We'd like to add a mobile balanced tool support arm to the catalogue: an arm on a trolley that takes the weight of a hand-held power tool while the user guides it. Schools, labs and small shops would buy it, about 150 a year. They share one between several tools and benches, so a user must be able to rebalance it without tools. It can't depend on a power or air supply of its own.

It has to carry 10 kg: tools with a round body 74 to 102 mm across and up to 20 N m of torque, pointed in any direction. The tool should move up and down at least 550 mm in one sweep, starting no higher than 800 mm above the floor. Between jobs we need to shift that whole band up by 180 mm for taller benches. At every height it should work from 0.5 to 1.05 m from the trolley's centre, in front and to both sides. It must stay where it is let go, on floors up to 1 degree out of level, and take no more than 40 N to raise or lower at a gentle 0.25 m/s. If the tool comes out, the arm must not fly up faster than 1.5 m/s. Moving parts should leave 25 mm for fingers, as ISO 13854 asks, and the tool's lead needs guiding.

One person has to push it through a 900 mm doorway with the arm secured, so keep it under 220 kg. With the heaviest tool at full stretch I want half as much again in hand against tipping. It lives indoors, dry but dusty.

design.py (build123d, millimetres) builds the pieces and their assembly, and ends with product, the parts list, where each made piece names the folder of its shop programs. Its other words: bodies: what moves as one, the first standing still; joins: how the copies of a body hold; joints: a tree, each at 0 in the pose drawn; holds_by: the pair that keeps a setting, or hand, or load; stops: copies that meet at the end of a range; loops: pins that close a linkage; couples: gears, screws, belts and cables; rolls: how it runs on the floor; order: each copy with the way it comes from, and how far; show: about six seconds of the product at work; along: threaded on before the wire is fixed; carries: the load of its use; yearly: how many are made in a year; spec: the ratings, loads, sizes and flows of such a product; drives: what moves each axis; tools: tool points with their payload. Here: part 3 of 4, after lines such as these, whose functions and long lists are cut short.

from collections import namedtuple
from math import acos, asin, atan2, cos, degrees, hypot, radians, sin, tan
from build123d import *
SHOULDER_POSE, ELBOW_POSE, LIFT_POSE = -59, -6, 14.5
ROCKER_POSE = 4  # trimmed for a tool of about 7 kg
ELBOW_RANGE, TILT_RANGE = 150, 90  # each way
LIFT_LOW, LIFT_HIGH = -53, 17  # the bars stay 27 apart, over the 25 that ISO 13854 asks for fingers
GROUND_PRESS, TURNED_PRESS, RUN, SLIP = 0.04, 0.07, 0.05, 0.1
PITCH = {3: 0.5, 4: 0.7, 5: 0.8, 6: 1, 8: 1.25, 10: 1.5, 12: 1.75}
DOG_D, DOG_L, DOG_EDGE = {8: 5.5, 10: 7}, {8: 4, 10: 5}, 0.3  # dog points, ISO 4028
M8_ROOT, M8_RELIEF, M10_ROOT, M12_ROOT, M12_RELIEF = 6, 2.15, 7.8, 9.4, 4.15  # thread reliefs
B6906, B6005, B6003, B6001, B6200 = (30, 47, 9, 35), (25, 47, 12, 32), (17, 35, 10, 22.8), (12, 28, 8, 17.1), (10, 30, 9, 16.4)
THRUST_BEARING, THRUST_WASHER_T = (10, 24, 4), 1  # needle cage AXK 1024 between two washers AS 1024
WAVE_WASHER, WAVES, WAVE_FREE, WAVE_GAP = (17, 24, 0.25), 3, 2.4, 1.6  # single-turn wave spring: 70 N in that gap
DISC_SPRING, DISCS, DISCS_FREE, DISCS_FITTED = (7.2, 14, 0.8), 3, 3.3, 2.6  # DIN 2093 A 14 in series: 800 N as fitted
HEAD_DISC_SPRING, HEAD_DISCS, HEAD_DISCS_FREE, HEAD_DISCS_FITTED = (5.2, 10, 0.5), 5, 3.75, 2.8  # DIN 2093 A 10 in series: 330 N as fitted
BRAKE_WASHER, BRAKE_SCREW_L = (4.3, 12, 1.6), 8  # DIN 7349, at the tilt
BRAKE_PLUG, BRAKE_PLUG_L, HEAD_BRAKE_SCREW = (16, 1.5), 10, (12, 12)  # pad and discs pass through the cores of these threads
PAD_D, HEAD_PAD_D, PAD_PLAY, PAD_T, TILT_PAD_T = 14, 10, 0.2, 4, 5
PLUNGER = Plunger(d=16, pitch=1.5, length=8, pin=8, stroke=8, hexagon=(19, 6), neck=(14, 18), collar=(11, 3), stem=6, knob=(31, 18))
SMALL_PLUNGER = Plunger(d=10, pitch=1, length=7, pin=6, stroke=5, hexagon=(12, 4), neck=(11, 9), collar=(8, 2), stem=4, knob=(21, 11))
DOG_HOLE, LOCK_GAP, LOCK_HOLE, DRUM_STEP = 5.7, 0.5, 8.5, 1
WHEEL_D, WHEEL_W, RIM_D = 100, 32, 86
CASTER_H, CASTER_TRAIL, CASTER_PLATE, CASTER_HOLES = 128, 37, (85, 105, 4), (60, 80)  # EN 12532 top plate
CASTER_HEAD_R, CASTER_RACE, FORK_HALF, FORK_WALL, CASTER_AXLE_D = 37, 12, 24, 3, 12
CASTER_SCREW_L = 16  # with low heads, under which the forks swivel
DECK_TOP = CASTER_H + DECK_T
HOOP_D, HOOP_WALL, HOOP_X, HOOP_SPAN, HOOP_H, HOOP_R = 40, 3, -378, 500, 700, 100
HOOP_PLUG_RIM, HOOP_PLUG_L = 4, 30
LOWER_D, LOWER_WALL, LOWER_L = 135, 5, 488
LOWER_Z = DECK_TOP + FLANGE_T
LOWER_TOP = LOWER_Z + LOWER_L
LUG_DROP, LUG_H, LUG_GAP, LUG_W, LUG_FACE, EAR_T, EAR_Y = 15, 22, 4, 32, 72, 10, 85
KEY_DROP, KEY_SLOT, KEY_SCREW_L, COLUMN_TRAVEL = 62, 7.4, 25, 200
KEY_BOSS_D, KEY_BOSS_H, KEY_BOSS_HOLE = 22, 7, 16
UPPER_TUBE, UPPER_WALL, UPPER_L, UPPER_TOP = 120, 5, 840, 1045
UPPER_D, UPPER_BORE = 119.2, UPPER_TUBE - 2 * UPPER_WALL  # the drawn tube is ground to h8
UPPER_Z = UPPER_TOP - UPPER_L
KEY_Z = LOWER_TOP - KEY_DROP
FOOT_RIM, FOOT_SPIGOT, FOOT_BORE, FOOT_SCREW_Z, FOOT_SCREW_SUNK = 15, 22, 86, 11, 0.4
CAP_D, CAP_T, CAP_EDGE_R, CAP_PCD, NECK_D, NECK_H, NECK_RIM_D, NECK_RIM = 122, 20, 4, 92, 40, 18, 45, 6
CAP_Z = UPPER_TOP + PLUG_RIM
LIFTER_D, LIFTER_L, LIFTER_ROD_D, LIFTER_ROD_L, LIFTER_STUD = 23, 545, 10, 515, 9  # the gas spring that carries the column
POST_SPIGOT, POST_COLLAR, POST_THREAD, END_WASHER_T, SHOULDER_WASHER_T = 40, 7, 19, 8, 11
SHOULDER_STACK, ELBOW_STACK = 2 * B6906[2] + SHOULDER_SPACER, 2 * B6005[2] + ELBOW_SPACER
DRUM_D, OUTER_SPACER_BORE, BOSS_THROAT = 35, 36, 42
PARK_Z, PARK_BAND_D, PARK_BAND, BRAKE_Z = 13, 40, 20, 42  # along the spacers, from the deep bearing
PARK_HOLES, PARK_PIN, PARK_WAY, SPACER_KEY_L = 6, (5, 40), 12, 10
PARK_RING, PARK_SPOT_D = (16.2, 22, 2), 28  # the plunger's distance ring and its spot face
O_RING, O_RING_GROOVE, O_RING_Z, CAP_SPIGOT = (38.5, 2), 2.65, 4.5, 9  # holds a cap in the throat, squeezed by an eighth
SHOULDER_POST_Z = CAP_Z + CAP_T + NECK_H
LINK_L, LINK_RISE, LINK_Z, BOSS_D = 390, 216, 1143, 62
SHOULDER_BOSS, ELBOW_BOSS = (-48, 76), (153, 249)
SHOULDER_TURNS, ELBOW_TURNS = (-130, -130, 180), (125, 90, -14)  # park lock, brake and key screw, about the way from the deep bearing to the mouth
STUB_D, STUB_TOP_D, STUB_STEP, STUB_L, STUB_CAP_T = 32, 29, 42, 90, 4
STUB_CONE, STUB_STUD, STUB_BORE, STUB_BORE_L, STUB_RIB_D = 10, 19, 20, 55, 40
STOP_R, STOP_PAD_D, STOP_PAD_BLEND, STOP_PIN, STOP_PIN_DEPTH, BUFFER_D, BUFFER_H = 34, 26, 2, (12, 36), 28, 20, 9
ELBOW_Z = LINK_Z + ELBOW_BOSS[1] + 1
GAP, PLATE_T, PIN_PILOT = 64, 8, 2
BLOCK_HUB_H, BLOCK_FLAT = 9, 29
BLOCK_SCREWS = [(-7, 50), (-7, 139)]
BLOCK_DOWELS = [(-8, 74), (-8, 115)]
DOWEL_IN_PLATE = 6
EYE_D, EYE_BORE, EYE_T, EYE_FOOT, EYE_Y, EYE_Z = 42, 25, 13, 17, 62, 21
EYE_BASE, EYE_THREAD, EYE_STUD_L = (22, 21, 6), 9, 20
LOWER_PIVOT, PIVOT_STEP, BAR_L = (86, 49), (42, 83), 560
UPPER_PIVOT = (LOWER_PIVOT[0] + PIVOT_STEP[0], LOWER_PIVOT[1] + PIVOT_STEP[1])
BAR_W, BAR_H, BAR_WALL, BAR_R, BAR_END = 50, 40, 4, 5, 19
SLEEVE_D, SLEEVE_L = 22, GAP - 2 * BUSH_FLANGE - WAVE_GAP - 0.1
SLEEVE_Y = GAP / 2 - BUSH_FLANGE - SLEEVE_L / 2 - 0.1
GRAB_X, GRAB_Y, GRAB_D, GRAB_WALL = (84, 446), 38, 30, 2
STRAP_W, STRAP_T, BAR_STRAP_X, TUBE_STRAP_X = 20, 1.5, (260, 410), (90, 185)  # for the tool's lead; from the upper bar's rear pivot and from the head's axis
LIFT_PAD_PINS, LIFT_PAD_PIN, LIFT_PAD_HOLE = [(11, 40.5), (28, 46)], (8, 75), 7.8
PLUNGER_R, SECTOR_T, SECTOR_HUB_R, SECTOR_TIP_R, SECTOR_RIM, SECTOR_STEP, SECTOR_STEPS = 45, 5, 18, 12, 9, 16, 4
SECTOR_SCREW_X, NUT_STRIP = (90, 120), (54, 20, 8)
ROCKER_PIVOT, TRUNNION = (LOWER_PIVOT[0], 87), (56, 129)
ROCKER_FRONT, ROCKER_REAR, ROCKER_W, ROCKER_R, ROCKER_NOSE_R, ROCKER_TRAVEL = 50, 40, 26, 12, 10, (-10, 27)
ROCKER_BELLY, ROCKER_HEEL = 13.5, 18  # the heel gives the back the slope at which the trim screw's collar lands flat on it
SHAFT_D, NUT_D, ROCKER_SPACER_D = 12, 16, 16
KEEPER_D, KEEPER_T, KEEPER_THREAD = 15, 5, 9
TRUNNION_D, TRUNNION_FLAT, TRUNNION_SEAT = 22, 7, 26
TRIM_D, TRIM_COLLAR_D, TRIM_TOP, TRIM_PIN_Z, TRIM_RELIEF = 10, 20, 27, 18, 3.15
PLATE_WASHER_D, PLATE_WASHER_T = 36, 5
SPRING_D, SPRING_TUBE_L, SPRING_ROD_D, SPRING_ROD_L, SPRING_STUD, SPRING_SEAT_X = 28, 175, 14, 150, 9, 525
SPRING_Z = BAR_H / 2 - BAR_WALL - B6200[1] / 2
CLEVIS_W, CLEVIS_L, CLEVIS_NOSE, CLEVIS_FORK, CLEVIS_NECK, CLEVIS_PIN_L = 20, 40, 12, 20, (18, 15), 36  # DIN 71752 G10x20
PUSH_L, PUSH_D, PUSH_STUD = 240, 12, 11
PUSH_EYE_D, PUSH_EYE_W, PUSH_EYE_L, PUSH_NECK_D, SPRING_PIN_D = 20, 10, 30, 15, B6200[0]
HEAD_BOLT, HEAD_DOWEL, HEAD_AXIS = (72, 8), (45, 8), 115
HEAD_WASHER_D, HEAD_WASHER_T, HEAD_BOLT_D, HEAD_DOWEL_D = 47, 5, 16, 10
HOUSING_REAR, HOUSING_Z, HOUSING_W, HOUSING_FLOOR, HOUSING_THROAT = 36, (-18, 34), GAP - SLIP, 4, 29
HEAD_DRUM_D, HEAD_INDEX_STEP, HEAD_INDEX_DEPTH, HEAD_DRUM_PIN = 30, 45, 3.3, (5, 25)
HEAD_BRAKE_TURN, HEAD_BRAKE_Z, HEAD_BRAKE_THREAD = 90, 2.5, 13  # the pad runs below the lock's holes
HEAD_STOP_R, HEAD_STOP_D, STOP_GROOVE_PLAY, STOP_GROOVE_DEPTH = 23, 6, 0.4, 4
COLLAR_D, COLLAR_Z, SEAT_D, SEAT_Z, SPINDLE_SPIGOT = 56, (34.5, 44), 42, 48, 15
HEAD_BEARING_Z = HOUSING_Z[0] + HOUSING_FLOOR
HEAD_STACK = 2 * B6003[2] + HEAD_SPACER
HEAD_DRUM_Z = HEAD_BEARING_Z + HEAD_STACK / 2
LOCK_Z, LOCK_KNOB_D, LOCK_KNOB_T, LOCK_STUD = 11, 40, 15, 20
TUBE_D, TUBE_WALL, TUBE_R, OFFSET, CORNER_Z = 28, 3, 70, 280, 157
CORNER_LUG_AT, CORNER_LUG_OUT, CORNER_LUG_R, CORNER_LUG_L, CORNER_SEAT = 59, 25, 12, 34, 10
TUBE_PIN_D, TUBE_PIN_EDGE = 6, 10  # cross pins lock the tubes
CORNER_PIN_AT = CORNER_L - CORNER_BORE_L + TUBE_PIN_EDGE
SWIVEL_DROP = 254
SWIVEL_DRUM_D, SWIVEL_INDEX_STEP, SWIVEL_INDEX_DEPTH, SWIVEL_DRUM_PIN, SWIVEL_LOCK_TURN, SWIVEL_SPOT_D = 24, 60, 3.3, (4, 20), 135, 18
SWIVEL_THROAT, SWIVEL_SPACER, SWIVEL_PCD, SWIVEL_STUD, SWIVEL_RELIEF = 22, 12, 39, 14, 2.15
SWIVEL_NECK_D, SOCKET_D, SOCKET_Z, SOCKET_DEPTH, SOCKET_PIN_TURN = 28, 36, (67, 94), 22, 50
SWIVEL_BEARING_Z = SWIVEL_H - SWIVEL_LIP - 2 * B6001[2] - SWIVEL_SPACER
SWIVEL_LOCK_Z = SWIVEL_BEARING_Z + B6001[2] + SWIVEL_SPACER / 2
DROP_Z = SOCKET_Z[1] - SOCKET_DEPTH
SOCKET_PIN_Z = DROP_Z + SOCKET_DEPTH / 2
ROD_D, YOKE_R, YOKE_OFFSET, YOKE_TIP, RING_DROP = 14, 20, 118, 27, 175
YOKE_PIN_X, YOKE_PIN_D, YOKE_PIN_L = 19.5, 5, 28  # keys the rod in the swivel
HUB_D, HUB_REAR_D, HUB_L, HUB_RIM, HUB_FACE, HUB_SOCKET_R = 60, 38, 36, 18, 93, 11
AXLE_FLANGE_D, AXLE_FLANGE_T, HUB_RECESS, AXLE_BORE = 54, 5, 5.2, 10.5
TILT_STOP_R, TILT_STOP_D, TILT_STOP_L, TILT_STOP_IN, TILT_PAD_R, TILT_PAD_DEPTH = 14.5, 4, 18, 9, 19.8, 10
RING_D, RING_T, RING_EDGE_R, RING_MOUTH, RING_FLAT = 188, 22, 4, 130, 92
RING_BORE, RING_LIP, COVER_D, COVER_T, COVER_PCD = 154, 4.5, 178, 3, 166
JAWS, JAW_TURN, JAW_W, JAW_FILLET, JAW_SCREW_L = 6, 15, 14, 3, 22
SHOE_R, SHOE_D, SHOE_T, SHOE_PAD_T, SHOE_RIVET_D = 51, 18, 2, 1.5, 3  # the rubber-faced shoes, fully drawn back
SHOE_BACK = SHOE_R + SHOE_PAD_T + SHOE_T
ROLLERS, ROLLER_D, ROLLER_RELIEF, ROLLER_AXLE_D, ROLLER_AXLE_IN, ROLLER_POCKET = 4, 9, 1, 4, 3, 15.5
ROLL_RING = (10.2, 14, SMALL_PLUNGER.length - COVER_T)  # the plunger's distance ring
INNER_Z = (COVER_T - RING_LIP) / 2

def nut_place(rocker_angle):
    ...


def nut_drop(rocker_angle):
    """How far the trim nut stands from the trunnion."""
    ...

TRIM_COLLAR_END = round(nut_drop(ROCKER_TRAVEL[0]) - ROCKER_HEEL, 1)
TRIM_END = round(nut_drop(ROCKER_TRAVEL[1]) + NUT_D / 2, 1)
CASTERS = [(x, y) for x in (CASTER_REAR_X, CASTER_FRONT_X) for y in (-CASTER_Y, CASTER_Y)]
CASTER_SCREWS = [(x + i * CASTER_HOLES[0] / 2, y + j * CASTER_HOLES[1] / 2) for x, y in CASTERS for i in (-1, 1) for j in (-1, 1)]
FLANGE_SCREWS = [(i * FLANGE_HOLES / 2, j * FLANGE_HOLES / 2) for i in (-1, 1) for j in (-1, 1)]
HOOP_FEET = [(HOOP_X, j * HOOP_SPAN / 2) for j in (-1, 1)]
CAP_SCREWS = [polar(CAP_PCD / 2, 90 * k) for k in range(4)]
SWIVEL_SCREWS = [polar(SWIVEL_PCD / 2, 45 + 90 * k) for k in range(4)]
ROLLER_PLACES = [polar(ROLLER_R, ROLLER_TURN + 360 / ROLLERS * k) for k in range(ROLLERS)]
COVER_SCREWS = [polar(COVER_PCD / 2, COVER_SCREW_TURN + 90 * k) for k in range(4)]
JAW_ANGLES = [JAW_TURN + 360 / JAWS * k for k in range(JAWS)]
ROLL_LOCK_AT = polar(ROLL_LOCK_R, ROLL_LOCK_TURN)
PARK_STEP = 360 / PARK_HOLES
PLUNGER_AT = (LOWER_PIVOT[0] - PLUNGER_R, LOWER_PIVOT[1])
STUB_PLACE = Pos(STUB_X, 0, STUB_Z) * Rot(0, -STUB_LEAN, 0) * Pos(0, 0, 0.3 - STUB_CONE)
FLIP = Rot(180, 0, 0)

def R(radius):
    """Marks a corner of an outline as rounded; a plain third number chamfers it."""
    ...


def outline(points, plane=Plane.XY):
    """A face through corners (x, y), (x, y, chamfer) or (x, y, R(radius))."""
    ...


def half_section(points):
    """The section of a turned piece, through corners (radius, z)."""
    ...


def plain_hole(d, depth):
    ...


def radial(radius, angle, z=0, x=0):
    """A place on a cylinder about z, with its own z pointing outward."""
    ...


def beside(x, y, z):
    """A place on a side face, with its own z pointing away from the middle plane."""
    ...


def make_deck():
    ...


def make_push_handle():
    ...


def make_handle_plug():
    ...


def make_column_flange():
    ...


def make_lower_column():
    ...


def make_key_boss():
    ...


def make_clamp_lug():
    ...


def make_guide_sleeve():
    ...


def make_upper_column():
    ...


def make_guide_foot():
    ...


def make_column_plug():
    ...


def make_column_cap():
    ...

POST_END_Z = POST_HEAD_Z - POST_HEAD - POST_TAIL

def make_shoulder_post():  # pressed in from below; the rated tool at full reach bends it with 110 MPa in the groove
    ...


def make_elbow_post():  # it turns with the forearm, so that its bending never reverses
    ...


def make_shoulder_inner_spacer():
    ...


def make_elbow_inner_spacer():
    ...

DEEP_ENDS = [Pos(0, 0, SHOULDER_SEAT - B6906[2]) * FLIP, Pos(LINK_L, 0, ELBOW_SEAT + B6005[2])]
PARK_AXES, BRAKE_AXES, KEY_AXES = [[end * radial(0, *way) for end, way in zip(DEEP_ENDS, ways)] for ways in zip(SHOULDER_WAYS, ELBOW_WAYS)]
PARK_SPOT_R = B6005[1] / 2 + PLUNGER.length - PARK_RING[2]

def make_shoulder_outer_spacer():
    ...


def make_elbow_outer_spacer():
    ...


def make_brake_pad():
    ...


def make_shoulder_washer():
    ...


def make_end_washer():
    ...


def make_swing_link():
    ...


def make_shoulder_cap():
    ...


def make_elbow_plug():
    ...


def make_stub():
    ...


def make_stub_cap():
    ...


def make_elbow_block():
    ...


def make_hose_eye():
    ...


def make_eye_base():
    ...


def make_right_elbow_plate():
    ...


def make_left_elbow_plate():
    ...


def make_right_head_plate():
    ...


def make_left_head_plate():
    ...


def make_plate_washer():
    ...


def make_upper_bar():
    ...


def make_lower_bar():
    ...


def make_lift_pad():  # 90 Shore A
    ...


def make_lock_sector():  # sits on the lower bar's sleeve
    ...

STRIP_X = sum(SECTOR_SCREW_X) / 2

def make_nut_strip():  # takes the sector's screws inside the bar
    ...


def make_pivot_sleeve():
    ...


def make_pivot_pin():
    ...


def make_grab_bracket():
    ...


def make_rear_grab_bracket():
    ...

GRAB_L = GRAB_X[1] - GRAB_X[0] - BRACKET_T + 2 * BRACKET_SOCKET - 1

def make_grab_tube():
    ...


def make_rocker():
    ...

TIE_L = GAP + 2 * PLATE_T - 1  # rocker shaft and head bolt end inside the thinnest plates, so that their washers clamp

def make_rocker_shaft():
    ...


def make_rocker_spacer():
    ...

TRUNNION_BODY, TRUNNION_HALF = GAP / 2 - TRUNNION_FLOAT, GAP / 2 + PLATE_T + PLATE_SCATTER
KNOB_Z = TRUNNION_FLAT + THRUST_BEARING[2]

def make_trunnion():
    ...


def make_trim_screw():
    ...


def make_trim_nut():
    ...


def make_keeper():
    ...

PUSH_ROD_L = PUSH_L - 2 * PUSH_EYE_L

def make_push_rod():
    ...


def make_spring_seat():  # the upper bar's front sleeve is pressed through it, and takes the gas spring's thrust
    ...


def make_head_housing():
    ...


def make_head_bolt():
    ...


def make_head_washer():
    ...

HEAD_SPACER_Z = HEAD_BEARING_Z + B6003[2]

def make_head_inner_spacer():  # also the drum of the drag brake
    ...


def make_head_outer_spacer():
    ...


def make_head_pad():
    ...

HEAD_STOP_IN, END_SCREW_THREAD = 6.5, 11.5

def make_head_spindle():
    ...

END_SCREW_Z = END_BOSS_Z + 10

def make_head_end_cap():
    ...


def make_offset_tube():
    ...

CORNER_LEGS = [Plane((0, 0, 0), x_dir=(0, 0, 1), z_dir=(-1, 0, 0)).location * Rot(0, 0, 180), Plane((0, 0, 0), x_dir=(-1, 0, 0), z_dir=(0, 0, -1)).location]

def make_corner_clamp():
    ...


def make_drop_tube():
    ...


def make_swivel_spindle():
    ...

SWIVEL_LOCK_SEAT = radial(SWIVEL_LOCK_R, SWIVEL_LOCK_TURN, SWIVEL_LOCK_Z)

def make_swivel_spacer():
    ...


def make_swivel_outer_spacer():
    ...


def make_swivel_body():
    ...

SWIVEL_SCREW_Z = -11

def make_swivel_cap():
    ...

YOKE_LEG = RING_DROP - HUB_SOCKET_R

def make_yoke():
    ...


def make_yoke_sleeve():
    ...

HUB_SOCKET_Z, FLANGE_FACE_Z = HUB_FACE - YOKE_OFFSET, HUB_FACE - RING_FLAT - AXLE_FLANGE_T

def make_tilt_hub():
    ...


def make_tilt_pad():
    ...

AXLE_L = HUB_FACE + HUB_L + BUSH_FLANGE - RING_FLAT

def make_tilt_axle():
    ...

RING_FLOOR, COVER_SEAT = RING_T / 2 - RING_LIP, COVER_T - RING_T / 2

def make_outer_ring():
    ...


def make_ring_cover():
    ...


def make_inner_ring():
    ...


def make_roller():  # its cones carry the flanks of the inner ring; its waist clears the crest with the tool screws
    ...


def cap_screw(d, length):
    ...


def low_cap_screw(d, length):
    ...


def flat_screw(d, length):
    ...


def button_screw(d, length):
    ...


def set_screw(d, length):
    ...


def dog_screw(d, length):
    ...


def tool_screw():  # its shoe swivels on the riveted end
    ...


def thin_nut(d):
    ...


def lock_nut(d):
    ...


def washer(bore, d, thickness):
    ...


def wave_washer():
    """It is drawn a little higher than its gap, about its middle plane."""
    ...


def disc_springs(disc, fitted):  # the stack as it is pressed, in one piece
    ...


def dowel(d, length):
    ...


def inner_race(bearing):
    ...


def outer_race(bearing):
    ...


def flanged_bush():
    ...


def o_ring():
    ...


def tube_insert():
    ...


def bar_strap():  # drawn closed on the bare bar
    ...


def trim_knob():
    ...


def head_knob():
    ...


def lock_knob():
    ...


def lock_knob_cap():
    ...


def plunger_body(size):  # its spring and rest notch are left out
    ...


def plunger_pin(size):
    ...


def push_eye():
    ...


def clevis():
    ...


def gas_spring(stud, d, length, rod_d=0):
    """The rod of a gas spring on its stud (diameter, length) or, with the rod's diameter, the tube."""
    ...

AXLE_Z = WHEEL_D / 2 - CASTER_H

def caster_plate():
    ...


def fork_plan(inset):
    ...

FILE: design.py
def caster_fork():
    top, nose = -CASTER_RACE - 0.1, CASTER_TRAIL + 12
    with BuildPart() as part:
        extrude(fork_plan(0).moved(Pos(0, 0, top)), amount=CASTER_H, dir=(0, 0, -1))
        extrude(fork_plan(FORK_WALL).moved(Pos(0, 0, top - FORK_WALL)), amount=CASTER_H, dir=(0, 0, -1), mode=Mode.SUBTRACT)
        extrude(outline([(-CASTER_HEAD_R - 1, 0), (-CASTER_HEAD_R - 1, -20), (nose, AXLE_Z - 29, R(12)), (nose, 0)], Plane.XZ), amount=CASTER_H, both=True, mode=Mode.INTERSECT)
        with Locations((0, 0, top)):
            plain_hole(20.1, FORK_WALL)
        with Locations(beside(CASTER_TRAIL, FORK_HALF, AXLE_Z), beside(CASTER_TRAIL, FORK_HALF, AXLE_Z + 35)):
            plain_hole(8, 2 * FORK_HALF)
    return part.part


def caster_axle():
    inside = FORK_HALF - FORK_WALL
    with BuildPart() as part:
        Cylinder(CASTER_AXLE_D / 2, 2 * inside)
        Cylinder(4, 2 * FORK_HALF + 16)
        with BuildSketch(Plane.XY.offset(FORK_HALF), Plane.XY.offset(-FORK_HALF - 6)):
            RegularPolygon(7.5, 6, major_radius=False)
        extrude(amount=6)
    return part.part


def caster_wheel():
    hub, rim, half = FORK_HALF - FORK_WALL - 0.2, RIM_D / 2, WHEEL_W / 2
    side = [((CASTER_AXLE_D + SLIP) / 2, hub), (14, hub, 1), (16, 5, R(3)), (rim - 5, 5, R(3)), (rim - 3, half), (rim, half)]
    with BuildPart() as part:
        revolve(half_section(side + [(p[0], -p[1], *p[2:]) for p in side[::-1]]), Axis.Z)
    return part.part


def caster_tyre():
    half = WHEEL_W / 2
    with BuildPart() as part:
        revolve(half_section([(RIM_D / 2, -half), (WHEEL_D / 2, -half, R(5)), (WHEEL_D / 2, half, R(5)), (RIM_D / 2, half)]), Axis.Z)
    return part.part


def braked_fork():
    top, half = -CASTER_RACE - 0.1 - FORK_WALL, FORK_HALF - FORK_WALL
    with BuildPart() as part:
        extrude(outline([(42, top), (42, -38), (96, -42, R(4)), (102, -28), (118, -22), (118, -18), (100, top)], Plane.XZ), amount=half, both=True)
        extrude(outline([(40, top - 3), (40, -45), (99, -45), (99, top - 6)], Plane.XZ), amount=half - 2.5, both=True, mode=Mode.SUBTRACT)
        add(caster_fork())
    return part.part


# Where the links stand
ALONG_X, ACROSS = Rot(0, 90, 0), Rot(90, 0, 0)  # turn a piece's z to +x, and to -y
LINK = Pos(0, 0, LINK_Z) * Rot(0, 0, SHOULDER_POSE)
ELBOW = LINK * Pos(LINK_L, 0, ELBOW_Z - LINK_Z) * Rot(0, 0, ELBOW_POSE)
UPPER = ELBOW * Pos(UPPER_PIVOT[0], 0, UPPER_PIVOT[1]) * Rot(0, -LIFT_POSE, 0)
LOWER = ELBOW * Pos(LOWER_PIVOT[0], 0, LOWER_PIVOT[1]) * Rot(0, -LIFT_POSE, 0)
HEAD = LOWER * Pos(BAR_L, 0, 0) * Rot(0, LIFT_POSE, 0)
SPINDLE = HEAD * Pos(HEAD_AXIS, 0, 0)
CORNER = SPINDLE * Pos(OFFSET, 0, CORNER_Z)
SWIVEL = CORNER * Pos(0, 0, -SWIVEL_DROP)
GIMBAL = SWIVEL * Pos(0, 0, -RING_DROP)
RING = GIMBAL * ACROSS
INNER = RING * Pos(0, 0, INNER_Z)
TILT = GIMBAL * ALONG_X * Rot(0, 0, 180)
HUB = TILT * Pos(0, 0, -HUB_FACE)
ROCKER = ELBOW * Pos(ROCKER_PIVOT[0], 0, ROCKER_PIVOT[1]) * Rot(0, -ROCKER_POSE, 0)
TRIM_LEAN = degrees(atan2(*(a - b for a, b in zip(TRUNNION, nut_place(ROCKER_POSE)))))
TRIM = ELBOW * Pos(TRUNNION[0], 0, TRUNNION[1]) * Rot(0, TRIM_LEAN, 0)
NUT = TRIM * Pos(0, 0, -nut_drop(ROCKER_POSE))
PUSH_FOOT = ROCKER * Pos(ROCKER_FRONT, 0, 0)
FOOT_IN_BAR = (UPPER.inverse() * PUSH_FOOT).position
PUSH = UPPER * Pos(FOOT_IN_BAR) * Rot(0, -degrees(asin((SPRING_Z - FOOT_IN_BAR.Z) / PUSH_L)), 0) * ALONG_X
CLEVIS = UPPER * Pos((UPPER.inverse() * PUSH * Pos(0, 0, PUSH_L)).position) * ALONG_X
SPRING_BASE = UPPER * Pos(SPRING_SEAT_X, 0, SPRING_Z) * ALONG_X * FLIP
SPRING_ROLLERS = [CLEVIS * beside(0, side * (CLEVIS_W / 2 + 0.5), 0) for side in (-1, 1)]
# Each cross pin lies midway between two of the park lock's holes: the link parks at 30, 90 and 150 degrees each way, and so does the elbow
SHOULDER_POST, ELBOW_POST = Pos(0, 0, SHOULDER_POST_Z) * Rot(0, 0, -PARK_STEP - SHOULDER_TURNS[0]), ELBOW * Rot(0, 0, ELBOW_TURNS[0]) * FLIP
STACK_ENDS = [SHOULDER_POST * Pos(0, 0, POST_COLLAR + SHOULDER_STACK), ELBOW_POST * Pos(0, 0, POST_COLLAR + ELBOW_STACK)]
DRUMS = [end * Pos(0, 0, -bearing[2]) * FLIP for end, bearing in zip(STACK_ENDS, (B6906, B6005))]
PARK_LOCKS = [LINK * axis * Pos(0, 0, PARK_SPOT_R + PARK_RING[2]) for axis in PARK_AXES]
ROLL_LOCK = RING * Pos(*ROLL_LOCK_AT, -RING_T / 2 - ROLL_RING[2]) * FLIP
SWIVEL_LOCK = SWIVEL * SWIVEL_LOCK_SEAT
HEAD_LOCK = SPINDLE * radial(HEAD_DRUM_D / 2 + LOCK_GAP + LOCK_STUD, 0, LOCK_Z)
LIFT_LOCK = ELBOW * beside(PLUNGER_AT[0], GAP / 2 + PLATE_T, PLUNGER_AT[1])
PIVOTS = [UPPER, LOWER, UPPER * Pos(BAR_L, 0, 0), LOWER * Pos(BAR_L, 0, 0)]
PAD_BACKS = [*[LINK * axis * Pos(0, 0, DRUM_D / 2 + PAD_T) for axis in BRAKE_AXES], HUB * Pos(-TILT_PAD_R, 0, FLANGE_FACE_Z - TILT_PAD_T) * FLIP]
HEAD_PAD_BACK = SPINDLE * radial(HEAD_DRUM_D / 2 + PAD_T, HEAD_BRAKE_TURN, HEAD_BRAKE_Z)

CASTER_PLACES = [Pos(x, y, CASTER_H) for x, y in CASTERS]
WHEELS = [place * Pos(CASTER_TRAIL, 0, AXLE_Z) * ACROSS for place in CASTER_PLACES]
OUTSIDE = GAP / 2 + PLATE_T
SIDES = (-1, 1)

if __name__ == "__main__":
    plate_washer, wave, shoe_screw = make_plate_washer(), wave_washer(), tool_screw()
    plate, fork, braked, axle, wheel, tyre = caster_plate(), caster_fork(), braked_fork(), caster_axle(), caster_wheel(), caster_tyre()
    short_screw, low_screw, plate_screw, bush, lug = cap_screw(8, 16), low_cap_screw(8, CASTER_SCREW_L), flat_screw(8, 25), flanged_bush(), make_clamp_lug()
    shoulder_bearings = [SHOULDER_POST * Pos(0, 0, POST_COLLAR + z) for z in (0, SHOULDER_STACK - B6906[2])]
    elbow_bearings = [ELBOW_POST * Pos(0, 0, POST_COLLAR + z) for z in (0, ELBOW_STACK - B6005[2])]
    keeper_seat, drawn_back = TRIM * Pos(0, 0, -TRIM_END) * FLIP, [lock * Pos(0, 0, PLUNGER.stroke) for lock in PARK_LOCKS]
    head_bearings = [SPINDLE * Pos(0, 0, HEAD_BEARING_Z + z) for z in (0, HEAD_STACK - B6003[2])]
    swivel_bearings = [SWIVEL * Pos(0, 0, SWIVEL_BEARING_Z + z) for z in (0, B6001[2] + SWIVEL_SPACER)]
    washer_seats = [frame * beside(0, side * y, 0) for frame, y in ((ROCKER, OUTSIDE), (TRIM, TRUNNION_HALF)) for side in SIDES]
    head_bolt, lug_z = HEAD * Pos(HEAD_BOLT[0], 0, HEAD_BOLT[1]), LOWER_TOP - LUG_DROP
    thrust_seats = [TRIM * Pos(0, 0, TRUNNION_FLAT), TRIM * FLIP * Pos(0, 0, TRUNNION_FLAT)]
    brackets = [UPPER * Plane((x, -BAR_W / 2, 0), (0, -1, 0), (-1, 0, 0)).location for x in GRAB_X]
    axle_end = TILT * Pos(0, 0, -RING_FLAT - AXLE_L)
    assembly = Compound(children=[
        Pos(0, 0, CASTER_H) * make_deck(),  # Deck-1
        *[place * plate for place in CASTER_PLACES],  # Caster plate
        *[place * braked for place in CASTER_PLACES[:2]],  # Braked caster fork
        *[place * fork for place in CASTER_PLACES[2:]],  # Caster fork
        *[place * axle for place in WHEELS],  # Caster axle
        *[place * wheel for place in WHEELS],  # Caster wheel
        *[place * tyre for place in WHEELS],  # Caster tyre
        *[Pos(x, y, CASTER_H - CASTER_PLATE[2]) * FLIP * low_screw for x, y in CASTER_SCREWS],  # Caster screw
        Pos(HOOP_X, 0, DECK_TOP + HOOP_PLUG_RIM) * make_push_handle(),  # Push handle-1
        *[Pos(x, y, DECK_TOP) * make_handle_plug() for x, y in HOOP_FEET],  # Handle plug
        *[Pos(x, y, CASTER_H) * FLIP * flat_screw(12, 50) for x, y in HOOP_FEET],  # Handle screw
        Pos(0, 0, DECK_TOP) * make_column_flange(),  # Column flange-1
        *[Pos(x, y, LOWER_Z) * flat_screw(10, 25) for x, y in FLANGE_SCREWS],  # Flange screw
        Pos(0, 0, LOWER_Z) * make_lower_column(),  # Lower column-1
        *[Pos(0, 0, lug_z) * Rot(0, turn, 0) * lug for turn in (0, 180)],  # Clamp lug
        Pos(-LUG_GAP / 2 - EAR_T, -EAR_Y, lug_z) * Rot(0, -90, 0) * cap_screw(8, 35),  # Clamp screw-1
        Pos(LUG_GAP / 2 + EAR_T, -EAR_Y, lug_z) * ALONG_X * lock_nut(8),  # Clamp nut-1
        Pos(0, 0, LOWER_TOP) * make_guide_sleeve(),  # Guide sleeve-1
        radial(LOWER_D / 2, 90, KEY_Z) * make_key_boss(),  # Key boss-1
        radial(UPPER_BORE / 2 + 0.5 + KEY_SCREW_L, 90, KEY_Z) * dog_screw(10, KEY_SCREW_L),  # Key screw-1
        radial(LOWER_D / 2 + KEY_BOSS_H, 90, KEY_Z) * thin_nut(10),  # Key nut-1
        Pos(0, 0, UPPER_Z) * make_upper_column(),  # Upper column-1
        Pos(0, 0, UPPER_Z) * make_guide_foot(),  # Guide foot-1
        *[radial(UPPER_D / 2 - FOOT_SCREW_SUNK, angle, UPPER_Z + FOOT_SCREW_Z) * flat_screw(5, 16) for angle in (0, 180)],  # Foot screw
        Pos(0, 0, UPPER_TOP) * make_column_plug(),  # Column plug-1
        Pos(0, 0, CAP_Z) * make_column_cap(),  # Column cap-1
        *[Pos(x, y, CAP_Z + CAP_T - 9) * cap_screw(8, 30) for x, y in CAP_SCREWS],  # Cap screw
        Pos(0, 0, DECK_TOP) * gas_spring((8, LIFTER_STUD), LIFTER_ROD_D, LIFTER_ROD_L),  # Column spring rod-1
        SHOULDER_POST * Pos(0, 0, POST_END_Z) * FLIP * gas_spring((8, LIFTER_STUD), LIFTER_D, LIFTER_L, LIFTER_ROD_D),  # Column spring tube-1
        SHOULDER_POST * make_shoulder_post(),  # Shoulder post-1
        ELBOW_POST * make_elbow_post(),  # Elbow post-1
        *[place * inner_race(B6906) for place in shoulder_bearings],  # Shoulder bearing inner
        *[place * outer_race(B6906) for place in shoulder_bearings],  # Shoulder bearing outer
        *[place * inner_race(B6005) for place in elbow_bearings],  # Elbow bearing inner
        *[place * outer_race(B6005) for place in elbow_bearings],  # Elbow bearing outer
        DRUMS[0] * make_shoulder_inner_spacer(),  # Shoulder inner spacer-1
        DRUMS[1] * make_elbow_inner_spacer(),  # Elbow inner spacer-1
        *[drum * radial(-PARK_PIN[1] / 2, 0, PARK_Z) * dowel(*PARK_PIN) for drum in DRUMS],  # Park pin
        LINK * DEEP_ENDS[0] * make_shoulder_outer_spacer(),  # Shoulder outer spacer-1
        LINK * DEEP_ENDS[1] * make_elbow_outer_spacer(),  # Elbow outer spacer-1
        *[LINK * axis * Pos(0, 0, (B6005[1] - SLIP) / 2 + SPACER_KEY_L - DOG_L[8]) * dog_screw(8, SPACER_KEY_L) for axis in KEY_AXES],  # Spacer key
        STACK_ENDS[0] * make_shoulder_washer(),  # Shoulder washer-1
        STACK_ENDS[1] * make_end_washer(),  # End washer-1
        *[end * Pos(0, 0, t) * flat_screw(10, 25) for end, t in zip(STACK_ENDS, (SHOULDER_WASHER_T, END_WASHER_T))],  # Post screw
        *[back * make_brake_pad() for back in PAD_BACKS[:2]],  # Brake pad
        PAD_BACKS[2] * make_tilt_pad(),  # Tilt pad-1
        *[back * disc_springs(DISC_SPRING, DISCS_FITTED) for back in PAD_BACKS],  # Brake spring
        *[back * Pos(0, 0, DISCS_FITTED + BRAKE_PLUG_L) * set_screw(BRAKE_PLUG[0], BRAKE_PLUG_L) for back in PAD_BACKS[:2]],  # Brake plug
        PAD_BACKS[2] * Pos(0, 0, DISCS_FITTED) * washer(*BRAKE_WASHER),  # Brake washer-1
        PAD_BACKS[2] * Pos(0, 0, DISCS_FITTED + BRAKE_WASHER[2] + BRAKE_SCREW_L) * set_screw(8, BRAKE_SCREW_L),  # Brake screw-1
        *[lock * FLIP * washer(*PARK_RING) for lock in PARK_LOCKS],  # Park ring
        LINK * make_swing_link(),  # Swing link-1
        LINK * Pos(0, 0, SHOULDER_BOSS[1]) * make_shoulder_cap(),  # Shoulder cap-1
        LINK * Pos(LINK_L, 0, ELBOW_BOSS[0]) * make_elbow_plug(),  # Elbow plug-1
        *[LINK * Pos(x, 0, z) * o_ring() for x, z in ((0, SHOULDER_BOSS[1] - O_RING_Z), (LINK_L, ELBOW_BOSS[0] + O_RING_Z))],  # Cap ring
        LINK * STUB_PLACE * make_stub(),  # Stub-1
        LINK * STUB_PLACE * Pos(0, 0, STUB_L) * make_stub_cap(),  # Stub cap-1
        LINK * Pos(LINK_L - STOP_R, 0, ELBOW_BOSS[1] - STOP_PIN_DEPTH + 0.5) * dowel(*STOP_PIN),  # Elbow stop pin-1
        LINK * Pos(LINK_L - STOP_R, 0, ELBOW_BOSS[1]) * washer(STOP_PIN[0] - 0.3, BUFFER_D, BUFFER_H),  # Elbow buffer-1
        ELBOW * make_elbow_block(),  # Elbow block-1
        *[ELBOW * beside(x, side * (GAP / 2 + DOWEL_IN_PLATE - 20.5), z) * dowel(8, 20) for side in SIDES for x, z in BLOCK_DOWELS],  # Block dowel
        ELBOW * beside(0, (EYE_STUD_L - EYE_BASE[2]) / 2 - BLOCK_FLAT, EYE_Z) * dowel(6, EYE_STUD_L),  # Eye stud-1
        ELBOW * beside(0, -BLOCK_FLAT, EYE_Z) * make_eye_base(),  # Eye base-1
        ELBOW * Pos(0, -EYE_Y, EYE_Z) * Plane.YZ.location * make_hose_eye(),  # Hose eye-1
        ELBOW * Pos(0, -GAP / 2, 0) * ACROSS * make_right_elbow_plate(),  # Right elbow plate-1
        ELBOW * Pos(0, GAP / 2, 0) * ACROSS * make_left_elbow_plate(),  # Left elbow plate-1
        *[ELBOW * beside(x, side * OUTSIDE, z) * plate_screw for side in SIDES for x, z in BLOCK_SCREWS],  # Plate screw
        *[pivot * Pos(0, GAP / 2 + PIN_PILOT, 0) * ACROSS * make_pivot_pin() for pivot in PIVOTS],  # Pivot pin
        *[pivot * beside(0, side * OUTSIDE, 0) * flat_screw(8, 20) for pivot in PIVOTS for side in SIDES],  # Pin screw
        *[pivot * Pos(0, SLEEVE_Y + SLEEVE_L / 2, 0) * ACROSS * make_pivot_sleeve() for pivot in PIVOTS],  # Pivot sleeve
        *[pivot * beside(0, SLEEVE_Y + side * SLEEVE_L / 2, 0) * bush for pivot in PIVOTS for side in SIDES],  # Pivot bush
        *[pivot * beside(0, (WAVE_GAP - GAP) / 2, 0) * wave for pivot in PIVOTS],  # Wave washer
        UPPER * make_upper_bar(),  # Upper bar-1
        LOWER * make_lower_bar(),  # Lower bar-1
        *[bar * Pos(BAR_L + BAR_END, 0, 0) * tube_insert() for bar in (UPPER, LOWER)],  # Bar plug
        *[UPPER * Pos(x, 0, 0) * bar_strap() for x in BAR_STRAP_X],  # Bar strap
        HEAD * ACROSS * make_lift_pad(),  # Lift pad-1
        *[HEAD * Pos(x, LIFT_PAD_PIN[1] / 2, z) * ACROSS * dowel(*LIFT_PAD_PIN) for x, z in LIFT_PAD_PINS],  # Pad pin
        LOWER * Pos(0, BAR_W / 2 + SECTOR_T, 0) * ACROSS * make_lock_sector(),  # Lock sector-1
        LOWER * Pos(STRIP_X, BAR_W / 2 - BAR_WALL, 0) * ACROSS * make_nut_strip(),  # Nut strip-1
        *[LOWER * beside(x, BAR_W / 2 + SECTOR_T, 0) * short_screw for x in SECTOR_SCREW_X],  # Sector screw
        *[lock * plunger_body(PLUNGER) for lock in (LIFT_LOCK, *PARK_LOCKS)],  # Plunger body
        *[lock * plunger_pin(PLUNGER) for lock in (LIFT_LOCK, *drawn_back)],  # Plunger pin
        brackets[1] * make_grab_bracket(),  # Grab bracket-1
        brackets[0] * make_rear_grab_bracket(),  # Rear grab bracket-1
        UPPER * Pos((sum(GRAB_X) - GRAB_L) / 2, -BAR_W / 2 - GRAB_Y, 0) * ALONG_X * make_grab_tube(),  # Grab tube-1
        *[UPPER * Pos(x, BAR_WALL - BAR_W / 2, 0) * Rot(-90, 0, 0) * button_screw(8, 16) for x in GRAB_X],  # Grab screw
        ROCKER * ACROSS * make_rocker(),  # Rocker-1
        ROCKER * Pos(0, TIE_L / 2, 0) * ACROSS * make_rocker_shaft(),  # Rocker shaft-1
        *[ROCKER * beside(0, side * (ROCKER_W / 2 + 0.1), 0) * make_rocker_spacer() for side in SIDES],  # Rocker spacer
        TRIM * ACROSS * Rot(0, 0, 90) * make_trunnion(),  # Trunnion-1
        *[seat * plate_washer for seat in washer_seats],  # Plate washer
        *[seat * Pos(0, 0, PLATE_WASHER_T) * flat_screw(6, 16) for seat in washer_seats],  # Washer screw
        TRIM * make_trim_screw(),  # Trim screw-1
        NUT * ACROSS * Rot(0, 0, 90) * make_trim_nut(),  # Trim nut-1
        keeper_seat * make_keeper(),  # Keeper-1
        keeper_seat * Pos(0, 0, KEEPER_T) * flat_screw(5, 12),  # Keeper screw-1
        *[seat * washer(*THRUST_BEARING[:2], THRUST_WASHER_T) for seat in thrust_seats],  # Trim washer
        *[seat * Pos(0, 0, THRUST_WASHER_T) * washer(*THRUST_BEARING[:2], THRUST_BEARING[2] - THRUST_WASHER_T) for seat in thrust_seats],  # Trim bearing
        TRIM * Pos(0, 0, KNOB_Z) * trim_knob(),  # Trim knob-1
        TRIM * Pos(0, 10, TRIM_PIN_Z) * ACROSS * dowel(3, 20),  # Knob pin-1
        PUSH_FOOT * Pos(0, ROCKER_W / 2, 0) * ACROSS * dowel(SPRING_PIN_D, ROCKER_W),  # Spring foot pin-1
        PUSH * Pos(0, 0, PUSH_L / 2) * make_push_rod(),  # Push rod-1
        *[end * push_eye() for end in (PUSH, PUSH * Pos(0, 0, PUSH_L) * FLIP)],  # Push rod eye
        CLEVIS * clevis(),  # Clevis-1
        CLEVIS * Pos(0, CLEVIS_PIN_L / 2, 0) * ACROSS * dowel(SPRING_PIN_D, CLEVIS_PIN_L),  # Clevis pin-1
        *[place * inner_race(B6200) for place in SPRING_ROLLERS],  # Clevis bearing inner
        *[place * outer_race(B6200) for place in SPRING_ROLLERS],  # Clevis bearing outer
        CLEVIS * Pos(0, 0, CLEVIS_L) * gas_spring((10, SPRING_STUD), SPRING_ROD_D, SPRING_ROD_L),  # Gas spring rod-1
        SPRING_BASE * gas_spring((10, SPRING_STUD), SPRING_D, SPRING_TUBE_L, SPRING_ROD_D),  # Gas spring tube-1
        PIVOTS[2] * ACROSS * make_spring_seat(),  # Spring seat-1
        HEAD * Pos(0, -GAP / 2, 0) * ACROSS * make_right_head_plate(),  # Right head plate-1
        HEAD * Pos(0, GAP / 2, 0) * ACROSS * make_left_head_plate(),  # Left head plate-1
        *[HEAD * beside(HEAD_DOWEL[0], side * (GAP / 2 + DOWEL_IN_PLATE - 20), HEAD_DOWEL[1]) * dowel(HEAD_DOWEL_D, 20) for side in SIDES],  # Head dowel
        SPINDLE * make_head_housing(),  # Head housing-1
        head_bolt * Pos(0, TIE_L - OUTSIDE, 0) * ACROSS * make_head_bolt(),  # Head bolt-1
        head_bolt * beside(0, -OUTSIDE, 0) * make_head_washer(),  # Head washer-1
        head_bolt * beside(0, -OUTSIDE - HEAD_WASHER_T, 0) * flat_screw(6, 16),  # Head washer screw-1
        head_bolt * beside(0, OUTSIDE, 0) * washer(8.4, 24, 2),  # Knob washer-1
        head_bolt * beside(0, OUTSIDE + 2, 0) * head_knob(),  # Head knob-1
        *[place * inner_race(B6003) for place in head_bearings],  # Head bearing inner
        *[place * outer_race(B6003) for place in head_bearings],  # Head bearing outer
        SPINDLE * Pos(0, 0, HEAD_DRUM_Z) * make_head_inner_spacer(),  # Head inner spacer-1
        SPINDLE * Pos(0, 0, HEAD_SPACER_Z) * make_head_outer_spacer(),  # Head outer spacer-1
        SPINDLE * radial(1 - HEAD_DRUM_D / 2, 0, LOCK_Z) * dowel(*HEAD_DRUM_PIN),  # Head drum pin-1
        HEAD_PAD_BACK * make_head_pad(),  # Head pad-1
        HEAD_PAD_BACK * disc_springs(HEAD_DISC_SPRING, HEAD_DISCS_FITTED),  # Head brake spring-1
        HEAD_PAD_BACK * Pos(0, 0, HEAD_DISCS_FITTED + HEAD_BRAKE_SCREW[1]) * set_screw(*HEAD_BRAKE_SCREW),  # Head brake screw-1
        HEAD_LOCK * lock_knob(),  # Lock knob-1
        HEAD_LOCK * Pos(0, 0, LOCK_KNOB_T - 2) * lock_knob_cap(),  # Lock knob cap-1
        SPINDLE * make_head_spindle(),  # Head spindle-1
        SPINDLE * Pos(HEAD_STOP_R, 0, COLLAR_Z[0] + HEAD_STOP_IN - 10.2) * dowel(HEAD_STOP_D, 10),  # Head stop pin-1
        SPINDLE * make_head_end_cap(),  # Head end cap-1
        SPINDLE * Pos(0, 0, END_SCREW_Z) * FLIP * cap_screw(8, 25),  # End cap screw-1
        SPINDLE * Pos(0, 0, SEAT_Z) * make_offset_tube(),  # Offset tube-1
        *[SPINDLE * Pos(x - STRAP_W / 2, 0, CORNER_Z) * ALONG_X * washer(TUBE_D, TUBE_D + 2 * STRAP_T, STRAP_W) for x in TUBE_STRAP_X],  # Tube strap
        CORNER * make_corner_clamp(),  # Corner clamp-1
        *[CORNER * leg * Pos(-CORNER_SEAT, CORNER_LUG_OUT, CORNER_LUG_AT) * Rot(0, -90, 0) * cap_screw(8, 25) for leg in CORNER_LEGS],  # Corner screw
        *[CORNER * leg * radial(-20, 0, CORNER_PIN_AT) * dowel(TUBE_PIN_D, 40) for leg in CORNER_LEGS],  # Corner pin
        SWIVEL * Pos(0, 0, DROP_Z) * make_drop_tube(),  # Drop tube-1
        SWIVEL * Rot(0, 0, SOCKET_PIN_TURN) * make_swivel_spindle(),  # Swivel spindle-1
        SWIVEL * radial(-SOCKET_D / 2, SOCKET_PIN_TURN, SOCKET_PIN_Z) * dowel(TUBE_PIN_D, SOCKET_D),  # Socket pin-1
        *[place * inner_race(B6001) for place in swivel_bearings],  # Swivel bearing inner
        *[place * outer_race(B6001) for place in swivel_bearings],  # Swivel bearing outer
        SWIVEL * Pos(0, 0, SWIVEL_LOCK_Z) * Rot(0, 0, SWIVEL_LOCK_TURN) * make_swivel_spacer(),  # Swivel spacer-1
        SWIVEL * Pos(0, 0, SWIVEL_BEARING_Z + B6001[2]) * Rot(0, 0, SWIVEL_LOCK_TURN) * make_swivel_outer_spacer(),  # Swivel outer spacer-1
        SWIVEL * radial(0.2 - SWIVEL_DRUM_D / 2, SWIVEL_LOCK_TURN, SWIVEL_LOCK_Z) * dowel(*SWIVEL_DRUM_PIN),  # Swivel drum pin-1
        SWIVEL * Pos(0, 0, SWIVEL_BEARING_Z) * FLIP * lock_nut(10),  # Swivel nut-1
        SWIVEL * make_swivel_body(),  # Swivel body-1
        SWIVEL * make_swivel_cap(),  # Swivel cap-1
        *[SWIVEL * Pos(x, y, SWIVEL_SCREW_Z) * FLIP * cap_screw(4, 20) for x, y in SWIVEL_SCREWS],  # Swivel screw
        SWIVEL * make_yoke(),  # Yoke-1
        SWIVEL * Pos(YOKE_PIN_X, 0, -YOKE_PIN_L / 2) * dowel(YOKE_PIN_D, YOKE_PIN_L),  # Yoke pin-1
        SWIVEL * Pos(-YOKE_OFFSET, 0, -YOKE_LEG) * make_yoke_sleeve(),  # Yoke sleeve-1
        HUB * make_tilt_hub(),  # Tilt hub-1
        *[HUB * place * bush for place in (Pos(0, 0, -HUB_RECESS), Pos(0, 0, -HUB_L) * FLIP)],  # Pivot bush
        TILT * Pos(0, 0, -RING_FLAT) * make_tilt_axle(),  # Tilt axle-1
        TILT * Pos(TILT_STOP_R, 0, TILT_STOP_IN - 0.5 - TILT_STOP_L - RING_FLAT) * dowel(TILT_STOP_D, TILT_STOP_L),  # Tilt stop pin-1
        axle_end * FLIP * washer(10.5, 30, 2.5),  # Tilt washer-1
        axle_end * FLIP * Pos(0, 0, 2.5) * button_screw(10, 55),  # Tilt screw-1
        RING * make_outer_ring(),  # Outer ring-1
        RING * Pos(0, 0, -RING_T / 2) * make_ring_cover(),  # Ring cover-1
        *[RING * Pos(x, y, -RING_T / 2) * FLIP * flat_screw(3, 10) for x, y in COVER_SCREWS],  # Cover screw
        *[RING * Pos(x, y, RING_FLOOR + ROLLER_AXLE_IN - 20.2) * dowel(ROLLER_AXLE_D, 20) for x, y in ROLLER_PLACES],  # Roller axle
        *[INNER * Pos(x, y, 0) * make_roller() for x, y in ROLLER_PLACES],  # Roller
        INNER * make_inner_ring(),  # Inner ring-1
        *[INNER * radial(SHOE_BACK + JAW_SCREW_L, angle) * shoe_screw for angle in JAW_ANGLES],  # Tool screw
        *[INNER * radial(SHOE_R + SHOE_PAD_T, angle) * washer(SHOE_RIVET_D + SLIP, SHOE_D, SHOE_T) for angle in JAW_ANGLES],  # Tool shoe
        *[INNER * radial(SHOE_R, angle) * washer(2 * SHOE_RIVET_D, SHOE_D, SHOE_PAD_T) for angle in JAW_ANGLES],  # Shoe pad
        ROLL_LOCK * FLIP * washer(*ROLL_RING),  # Roll ring-1
        *[lock * plunger_body(SMALL_PLUNGER) for lock in (SWIVEL_LOCK, ROLL_LOCK)],  # Small plunger body
        *[lock * Pos(0, 0, SMALL_PLUNGER.stroke) * plunger_pin(SMALL_PLUNGER) for lock in (SWIVEL_LOCK, ROLL_LOCK)],  # Small plunger pin
    ])


def at(frame, x=0, y=0, z=0):
    return [round(v, 4) for v in (frame * Pos(x, y, z)).position]


def way(frame, x, y, z):
    return [round(v, 6) for v in (frame * Pos(x, y, z)).position - frame.position]


def copies(name, *numbers):
    return [f"{name}-{k}" for k in numbers or (1,)]


def ones(*names):
    return [f"{name}-1" for name in names]


def made(name, material, finish, **more):
    return {name: {"folder": name.lower().replace(" ", "_"), "material": material, "finish": finish, **more}}


def bought(what, finish, *names, **more):
    return {name: {"bought": what, "finish": finish, **more} for name in names}


def hard_pin(size, *names):
    return bought(f"hardened dowel pin {size}, ISO 8734", "steel", *names, material="bearing steel 100Cr6")


def thread(male, d, start, end, pitch=None):
    return [{"male": male, "d": d, "pitch": pitch or PITCH[d], "from": start, "to": end}]


def dog_thread(d, length):
    return thread(True, d, [0, 0, 0], [0, 0, DOG_L[d] - length])


def put(names, direction=None, travel=60):
    names = [names] if isinstance(names, str) else names
    return {"put": names, "from": direction, "travel": travel} if direction else {"put": names}


def group(name, steps, direction, travel):
    return [{"group": name, "steps": steps}, put(f"@{name}", direction, travel)]


def each(names, directions, travel):
    return [put(name, direction, travel) for name, direction in zip(names, directions)]


def bearing(name, k):
    return [f"{name} bearing inner-{k}", f"{name} bearing outer-{k}"]


def hinge(name, on, moves, frame, axis, **more):
    return {"name": name, "type": "hinge", "on": on, "moves": moves, "at": at(frame), "axis": axis, **more}


def fine_thread(size, place, length):
    """A tapped hole (diameter, pitch) that goes down from a place."""
    return thread(False, size[0], at(place), at(place, z=-length), size[1])

def plunger_lock(name, on, frame, size, kind, k, **after):
    """It is drawn out, in its rest position; let go, it drops into the next hole that comes by."""
    return {"name": name, "type": "slide", "on": on, "moves": name, "at": at(frame), "axis": way(frame, 0, 0, -1), "range": [0, size.stroke],
            "holds_by": [f"{kind} pin-{k}", f"{kind} body-{k}"], **after}


def outward(frame):
    return way(frame, 0, 0, 1)


def pivot_bore(name, k, mouth, deep):
    """The deep bearing, both spacers with their key, and the bearing at the mouth."""
    return [put(bearing(name, 2), mouth, 120),
            *group(f"{name.lower()} spacers", [put(f"{name} outer spacer-1"), put(f"{name} inner spacer-1", deep, 90)], mouth, 120),
            put(f"Spacer key-{k}", outward(LINK * KEY_AXES[k - 1]), 20), put(bearing(name, 1), mouth, 30)]


def brake_and_lock(k):
    """All of these go in, and come out for service, from outside the boss."""
    lock, brake = outward(PARK_LOCKS[k - 1]), outward(PAD_BACKS[k - 1])
    return [put(f"Park ring-{k}", lock, 20), put([f"Plunger body-{k + 1}", f"Plunger pin-{k + 1}"], lock, 25), *[put(f"Brake {part}-{k}", brake, 25) for part in ("pad", "spring", "plug")]]


def bar_pivot(k):
    """A sleeve pressed through the bar, with a bush in each end."""
    return [put(f"Pivot sleeve-{k}", LEFT, 70), put(f"Pivot bush-{2 * k - 1}", RIGHT, 20), put(f"Pivot bush-{2 * k}", LEFT, 20)]


S235, S355, C45, CRMO, FREE, INOX = "mild steel S235", "structural steel S355", "steel C45", "alloy steel 42CrMo4", "free-cutting steel 11SMnPb30", "stainless steel 304"
ALU, CAST_ALU, ACETAL, BRONZE, LINING = "aluminium 6061-T6", "aluminium A356", "acetal (POM)", "phosphor bronze", "phenolic laminate"
BLUE, RED, PALE_BLUE, GREY, BLACK = "#0a12e0 paint", "#d80a0a paint", "#7fa6c8 paint", "#505052 paint", "#2a2a2a paint"
ZINC, BLACKENED, BLACK_PLASTIC = "zinc steel", "blackened steel", "#262626 plastic"
UP, DOWN = [0, 0, 1], [0, 0, -1]
LEFT, RIGHT, AHEAD, BACK = way(ELBOW, 0, 1, 0), way(ELBOW, 0, -1, 0), way(ELBOW, 1, 0, 0), way(ELBOW, -1, 0, 0)
ALONG_BAR, BACK_ALONG_BAR, ALONG_TRIM, DOWN_TRIM = way(UPPER, 1, 0, 0), way(UPPER, -1, 0, 0), way(TRIM, 0, 0, 1), way(TRIM, 0, 0, -1)
BRACKETS = ones("Rear grab bracket", "Grab bracket")
TOOL_SCREWS = [[f"{name}-{k}" for name in ("Tool screw", "Tool shoe", "Shoe pad")] for k in range(1, JAWS + 1)]
CASTER = "swivel plate castor 100 x 32, polyurethane on aluminium, 200 kg, the rear pair with total brake"
FORKS = copies("Braked caster fork", 1, 2) + copies("Caster fork", 1, 2)
GAS_SPRING = "gas spring 14/28, stroke 80, 260 between its M10 studs, 1900 N, progression 1.25, for any position, groove-damped to 0.12 m/s outward and free inward"
COLUMN_SPRING = "gas spring 10/23, stroke 500, 1047 between its M8 studs, 250 N"
STUD_THREAD, SPRING_THREAD = thread(True, 8, [0, 0, 0], [0, 0, -LIFTER_STUD]), thread(True, 10, [0, 0, 0], [0, 0, -SPRING_STUD])
INDEXING_PLUNGER = "indexing plunger M16x1.5 with knob, spring and rest position, hardened pin 8, stroke 8"
MINI_PLUNGER = "mini indexing plunger M10x1 with knob, spring and rest position, hardened pin 6, stroke 5"
TOOL_SCREW = "levelling screw M6x22 with hexagon socket and locking patch, swivelling steel foot 18 with NBR pad"
THRUST = "needle thrust bearing 10x24x4, AXK 1024 with two washers AS 1024"
LOCK_KNOB = "knurled grip knob 40 with cap, stud M8x20 with dog point and locking patch"
HEAD_LOCK_TURNS = round(360 * (HEAD_DRUM_D / 2 + LOCK_GAP + LOCK_STUD - HOUSING_W / 2) / PITCH[8])
TRIM_TURNS = [round(360 * (drop - nut_drop(ROCKER_POSE)) / PITCH[TRIM_D]) for drop in (TRIM_COLLAR_END + ROCKER_HEEL - RUN, TRIM_END - (NUT_D - RUN) / 2)]
ELBOW_SWING = [-ELBOW_RANGE - ELBOW_POSE, ELBOW_RANGE - ELBOW_POSE]
UNLOCKED = {"lift lock": PLUNGER.stroke}
PLUNGERS = [("lift lock", PLUNGER, "Plunger", 1), ("shoulder lock", PLUNGER, "Plunger", 2), ("elbow lock", PLUNGER, "Plunger", 3),
            ("swivel lock", SMALL_PLUNGER, "Small plunger", 1), ("roll lock", SMALL_PLUNGER, "Small plunger", 2)]
LIFT_SWING = [LIFT_LOW - LIFT_POSE, LIFT_HIGH - LIFT_POSE]

product = {
    "name": "Mobile balanced tool support arm",
    "yearly": 150,
    "pieces": {
        **made("Deck", S235, BLUE), **made("Push handle", S235, BLUE), **made("Handle plug", S235, BLUE),
        **made("Column flange", S235, "#1046b4 paint"), **made("Lower column", S355, BLUE), **made("Key boss", S235, BLUE), **made("Clamp lug", INOX, "stainless steel"),
        **made("Guide sleeve", ACETAL, "#0a12e0 plastic"), **made("Guide foot", ACETAL, BLACK_PLASTIC),
        **made("Upper column", ALU, "aluminium"), **made("Column plug", ALU, "aluminium"), **made("Column cap", S355, RED),
        **made("Shoulder post", CRMO, BLACKENED), **made("Shoulder inner spacer", FREE, BLACKENED), **made("Shoulder outer spacer", ALU, "aluminium"),
        **made("Elbow post", CRMO, BLACKENED), **made("Elbow inner spacer", FREE, BLACKENED), **made("Elbow outer spacer", ALU, "aluminium"),
        **made("Shoulder washer", FREE, ZINC), **made("End washer", FREE, ZINC),
        **made("Brake pad", LINING, "#5a3c28 plastic"), **made("Head pad", LINING, "#5a3c28 plastic"), **made("Tilt pad", LINING, "#5a3c28 plastic"),
        **made("Swing link", CAST_ALU, RED, threads=thread(False, 12, at(STUB_PLACE), at(STUB_PLACE, z=-STUB_RIB_D / 2))
               + [t for axis in BRAKE_AXES for t in fine_thread(BRAKE_PLUG, axis * Pos(0, 0, BOSS_D / 2), (BOSS_D - B6005[1]) / 2)]
               + [t for axis in PARK_AXES for t in fine_thread(PLUNGER, axis * Pos(0, 0, PARK_SPOT_R), PARK_SPOT_R - B6005[1] / 2)]),
        **made("Shoulder cap", ACETAL, BLACK_PLASTIC), **made("Elbow plug", ACETAL, BLACK_PLASTIC),
        **made("Stub", FREE, "#3868b0 paint", threads=thread(True, 12, [0, 0, -M12_RELIEF], [0, 0, -STUB_STUD])), **made("Stub cap", ALU, "aluminium"),
        **made("Elbow block", ALU, RED), **made("Hose eye", ALU, "#3c3c3c paint"), **made("Eye base", ALU, GREY),
        **made("Right elbow plate", ALU, PALE_BLUE),
        **made("Left elbow plate", ALU, PALE_BLUE, threads=fine_thread(PLUNGER, Pos(*PLUNGER_AT), PLATE_T)),
        **made("Right head plate", ALU, PALE_BLUE), **made("Left head plate", ALU, PALE_BLUE),
        **made("Plate washer", ALU, "aluminium"), **made("Head washer", ALU, "aluminium"),
        **made("Upper bar", ALU, RED), **made("Lower bar", ALU, RED), **made("Pivot sleeve", FREE, BLACKENED), **made("Pivot pin", CRMO, BLACKENED),
        **made("Lift pad", "rubber NBR", "#7fa6c8 plastic"), **made("Lock sector", C45, BLACKENED), **made("Nut strip", S235, BLACKENED),
        **made("Grab bracket", ALU, BLACK), **made("Rear grab bracket", ALU, BLACK), **made("Grab tube", ALU, "#3c3c3c paint"),
        **made("Rocker", C45, BLACKENED), **made("Rocker shaft", CRMO, BLACKENED), **made("Rocker spacer", ACETAL, BLACK_PLASTIC), **made("Trunnion", CRMO, BLACKENED),
        **made("Spring seat", ALU, "aluminium"), **made("Keeper", FREE, BLACKENED),
        **made("Push rod", INOX, "stainless steel",
               threads=[t for side in SIDES for t in thread(True, 8, [0, 0, side * (PUSH_ROD_L / 2 + M8_RELIEF)], [0, 0, side * (PUSH_ROD_L / 2 + PUSH_STUD)])]),
        **made("Trim screw", CRMO, BLACKENED, threads=thread(True, TRIM_D, [0, 0, -TRIM_COLLAR_END - TRIM_RELIEF], [0, 0, -TRIM_END])),
        **made("Trim nut", BRONZE, "bronze", threads=thread(False, TRIM_D, [-NUT_D / 2, 0, 0], [NUT_D / 2, 0, 0])),
        **made("Head housing", ALU, "#b4d4ea paint"), **made("Head bolt", FREE, ZINC), **made("Head inner spacer", FREE, BLACKENED), **made("Head outer spacer", ALU, "aluminium"),
        **made("Head spindle", S355, GREY), **made("Head end cap", ALU, "#3c3c3c paint"), **made("Offset tube", S235, GREY), **made("Corner clamp", CAST_ALU, GREY),
        **made("Drop tube", S235, GREY), **made("Swivel spindle", CRMO, BLACKENED), **made("Swivel spacer", FREE, BLACKENED), **made("Swivel outer spacer", ALU, "aluminium"),
        **made("Swivel body", ALU, GREY, threads=fine_thread(SMALL_PLUNGER, SWIVEL_LOCK_SEAT, SMALL_PLUNGER.length)), **made("Swivel cap", ALU, GREY),
        **made("Yoke", INOX, "stainless steel"), **made("Yoke sleeve", INOX, GREY), **made("Tilt hub", INOX, "#3c3c3c paint"),
        **made("Tilt axle", CRMO, BLACKENED), **made("Outer ring", ALU, BLACK), **made("Inner ring", ALU, "#3c3c3c anodised"), **made("Roller", BRONZE, "bronze"),
        **made("Ring cover", ALU, BLACK, threads=fine_thread(SMALL_PLUNGER, Pos(*ROLL_LOCK_AT, COVER_T), COVER_T)),
        **bought(CASTER, ZINC, "Caster plate", "Caster fork", "Braked caster fork", material=S235), **bought(CASTER, BLACKENED, "Caster axle", material=S235),
        **bought(CASTER, "aluminium", "Caster wheel", material=ALU), **bought(CASTER, "#7a4a40 plastic", "Caster tyre", material="TPU"),
        **bought(GAS_SPRING, "chrome", "Gas spring rod", material=C45, grams=185, threads=SPRING_THREAD),
        **bought(GAS_SPRING, BLACK, "Gas spring tube", material=S235, grams=300, threads=SPRING_THREAD),
        **bought("clevis G10x20, DIN 71752, M10", ZINC, "Clevis", material=FREE, threads=thread(False, 10, [0, 0, CLEVIS_L], [0, 0, CLEVIS_FORK])),
        **bought("steel eye fitting for gas springs, M8, 30 long, PTFE-lined bore 10", BLACKENED, "Push rod eye", material=FREE,
                 threads=thread(False, 8, [0, 0, PUSH_EYE_L], [0, 0, PUSH_EYE_L - PUSH_STUD - 1])),
        **bought(COLUMN_SPRING, "chrome", "Column spring rod", material=C45, grams=330, threads=STUD_THREAD),
        **bought(COLUMN_SPRING, BLACK, "Column spring tube", material=S235, grams=460, threads=STUD_THREAD),
        **bought("sealed deep groove ball bearing 6906-2RS, 30x47x9", "steel", "Shoulder bearing inner", "Shoulder bearing outer", material="bearing steel 100Cr6"),
        **bought("BEARING 6005", "steel", "Elbow bearing inner", "Elbow bearing outer"), **bought("BEARING 6003", "steel", "Head bearing inner", "Head bearing outer"),
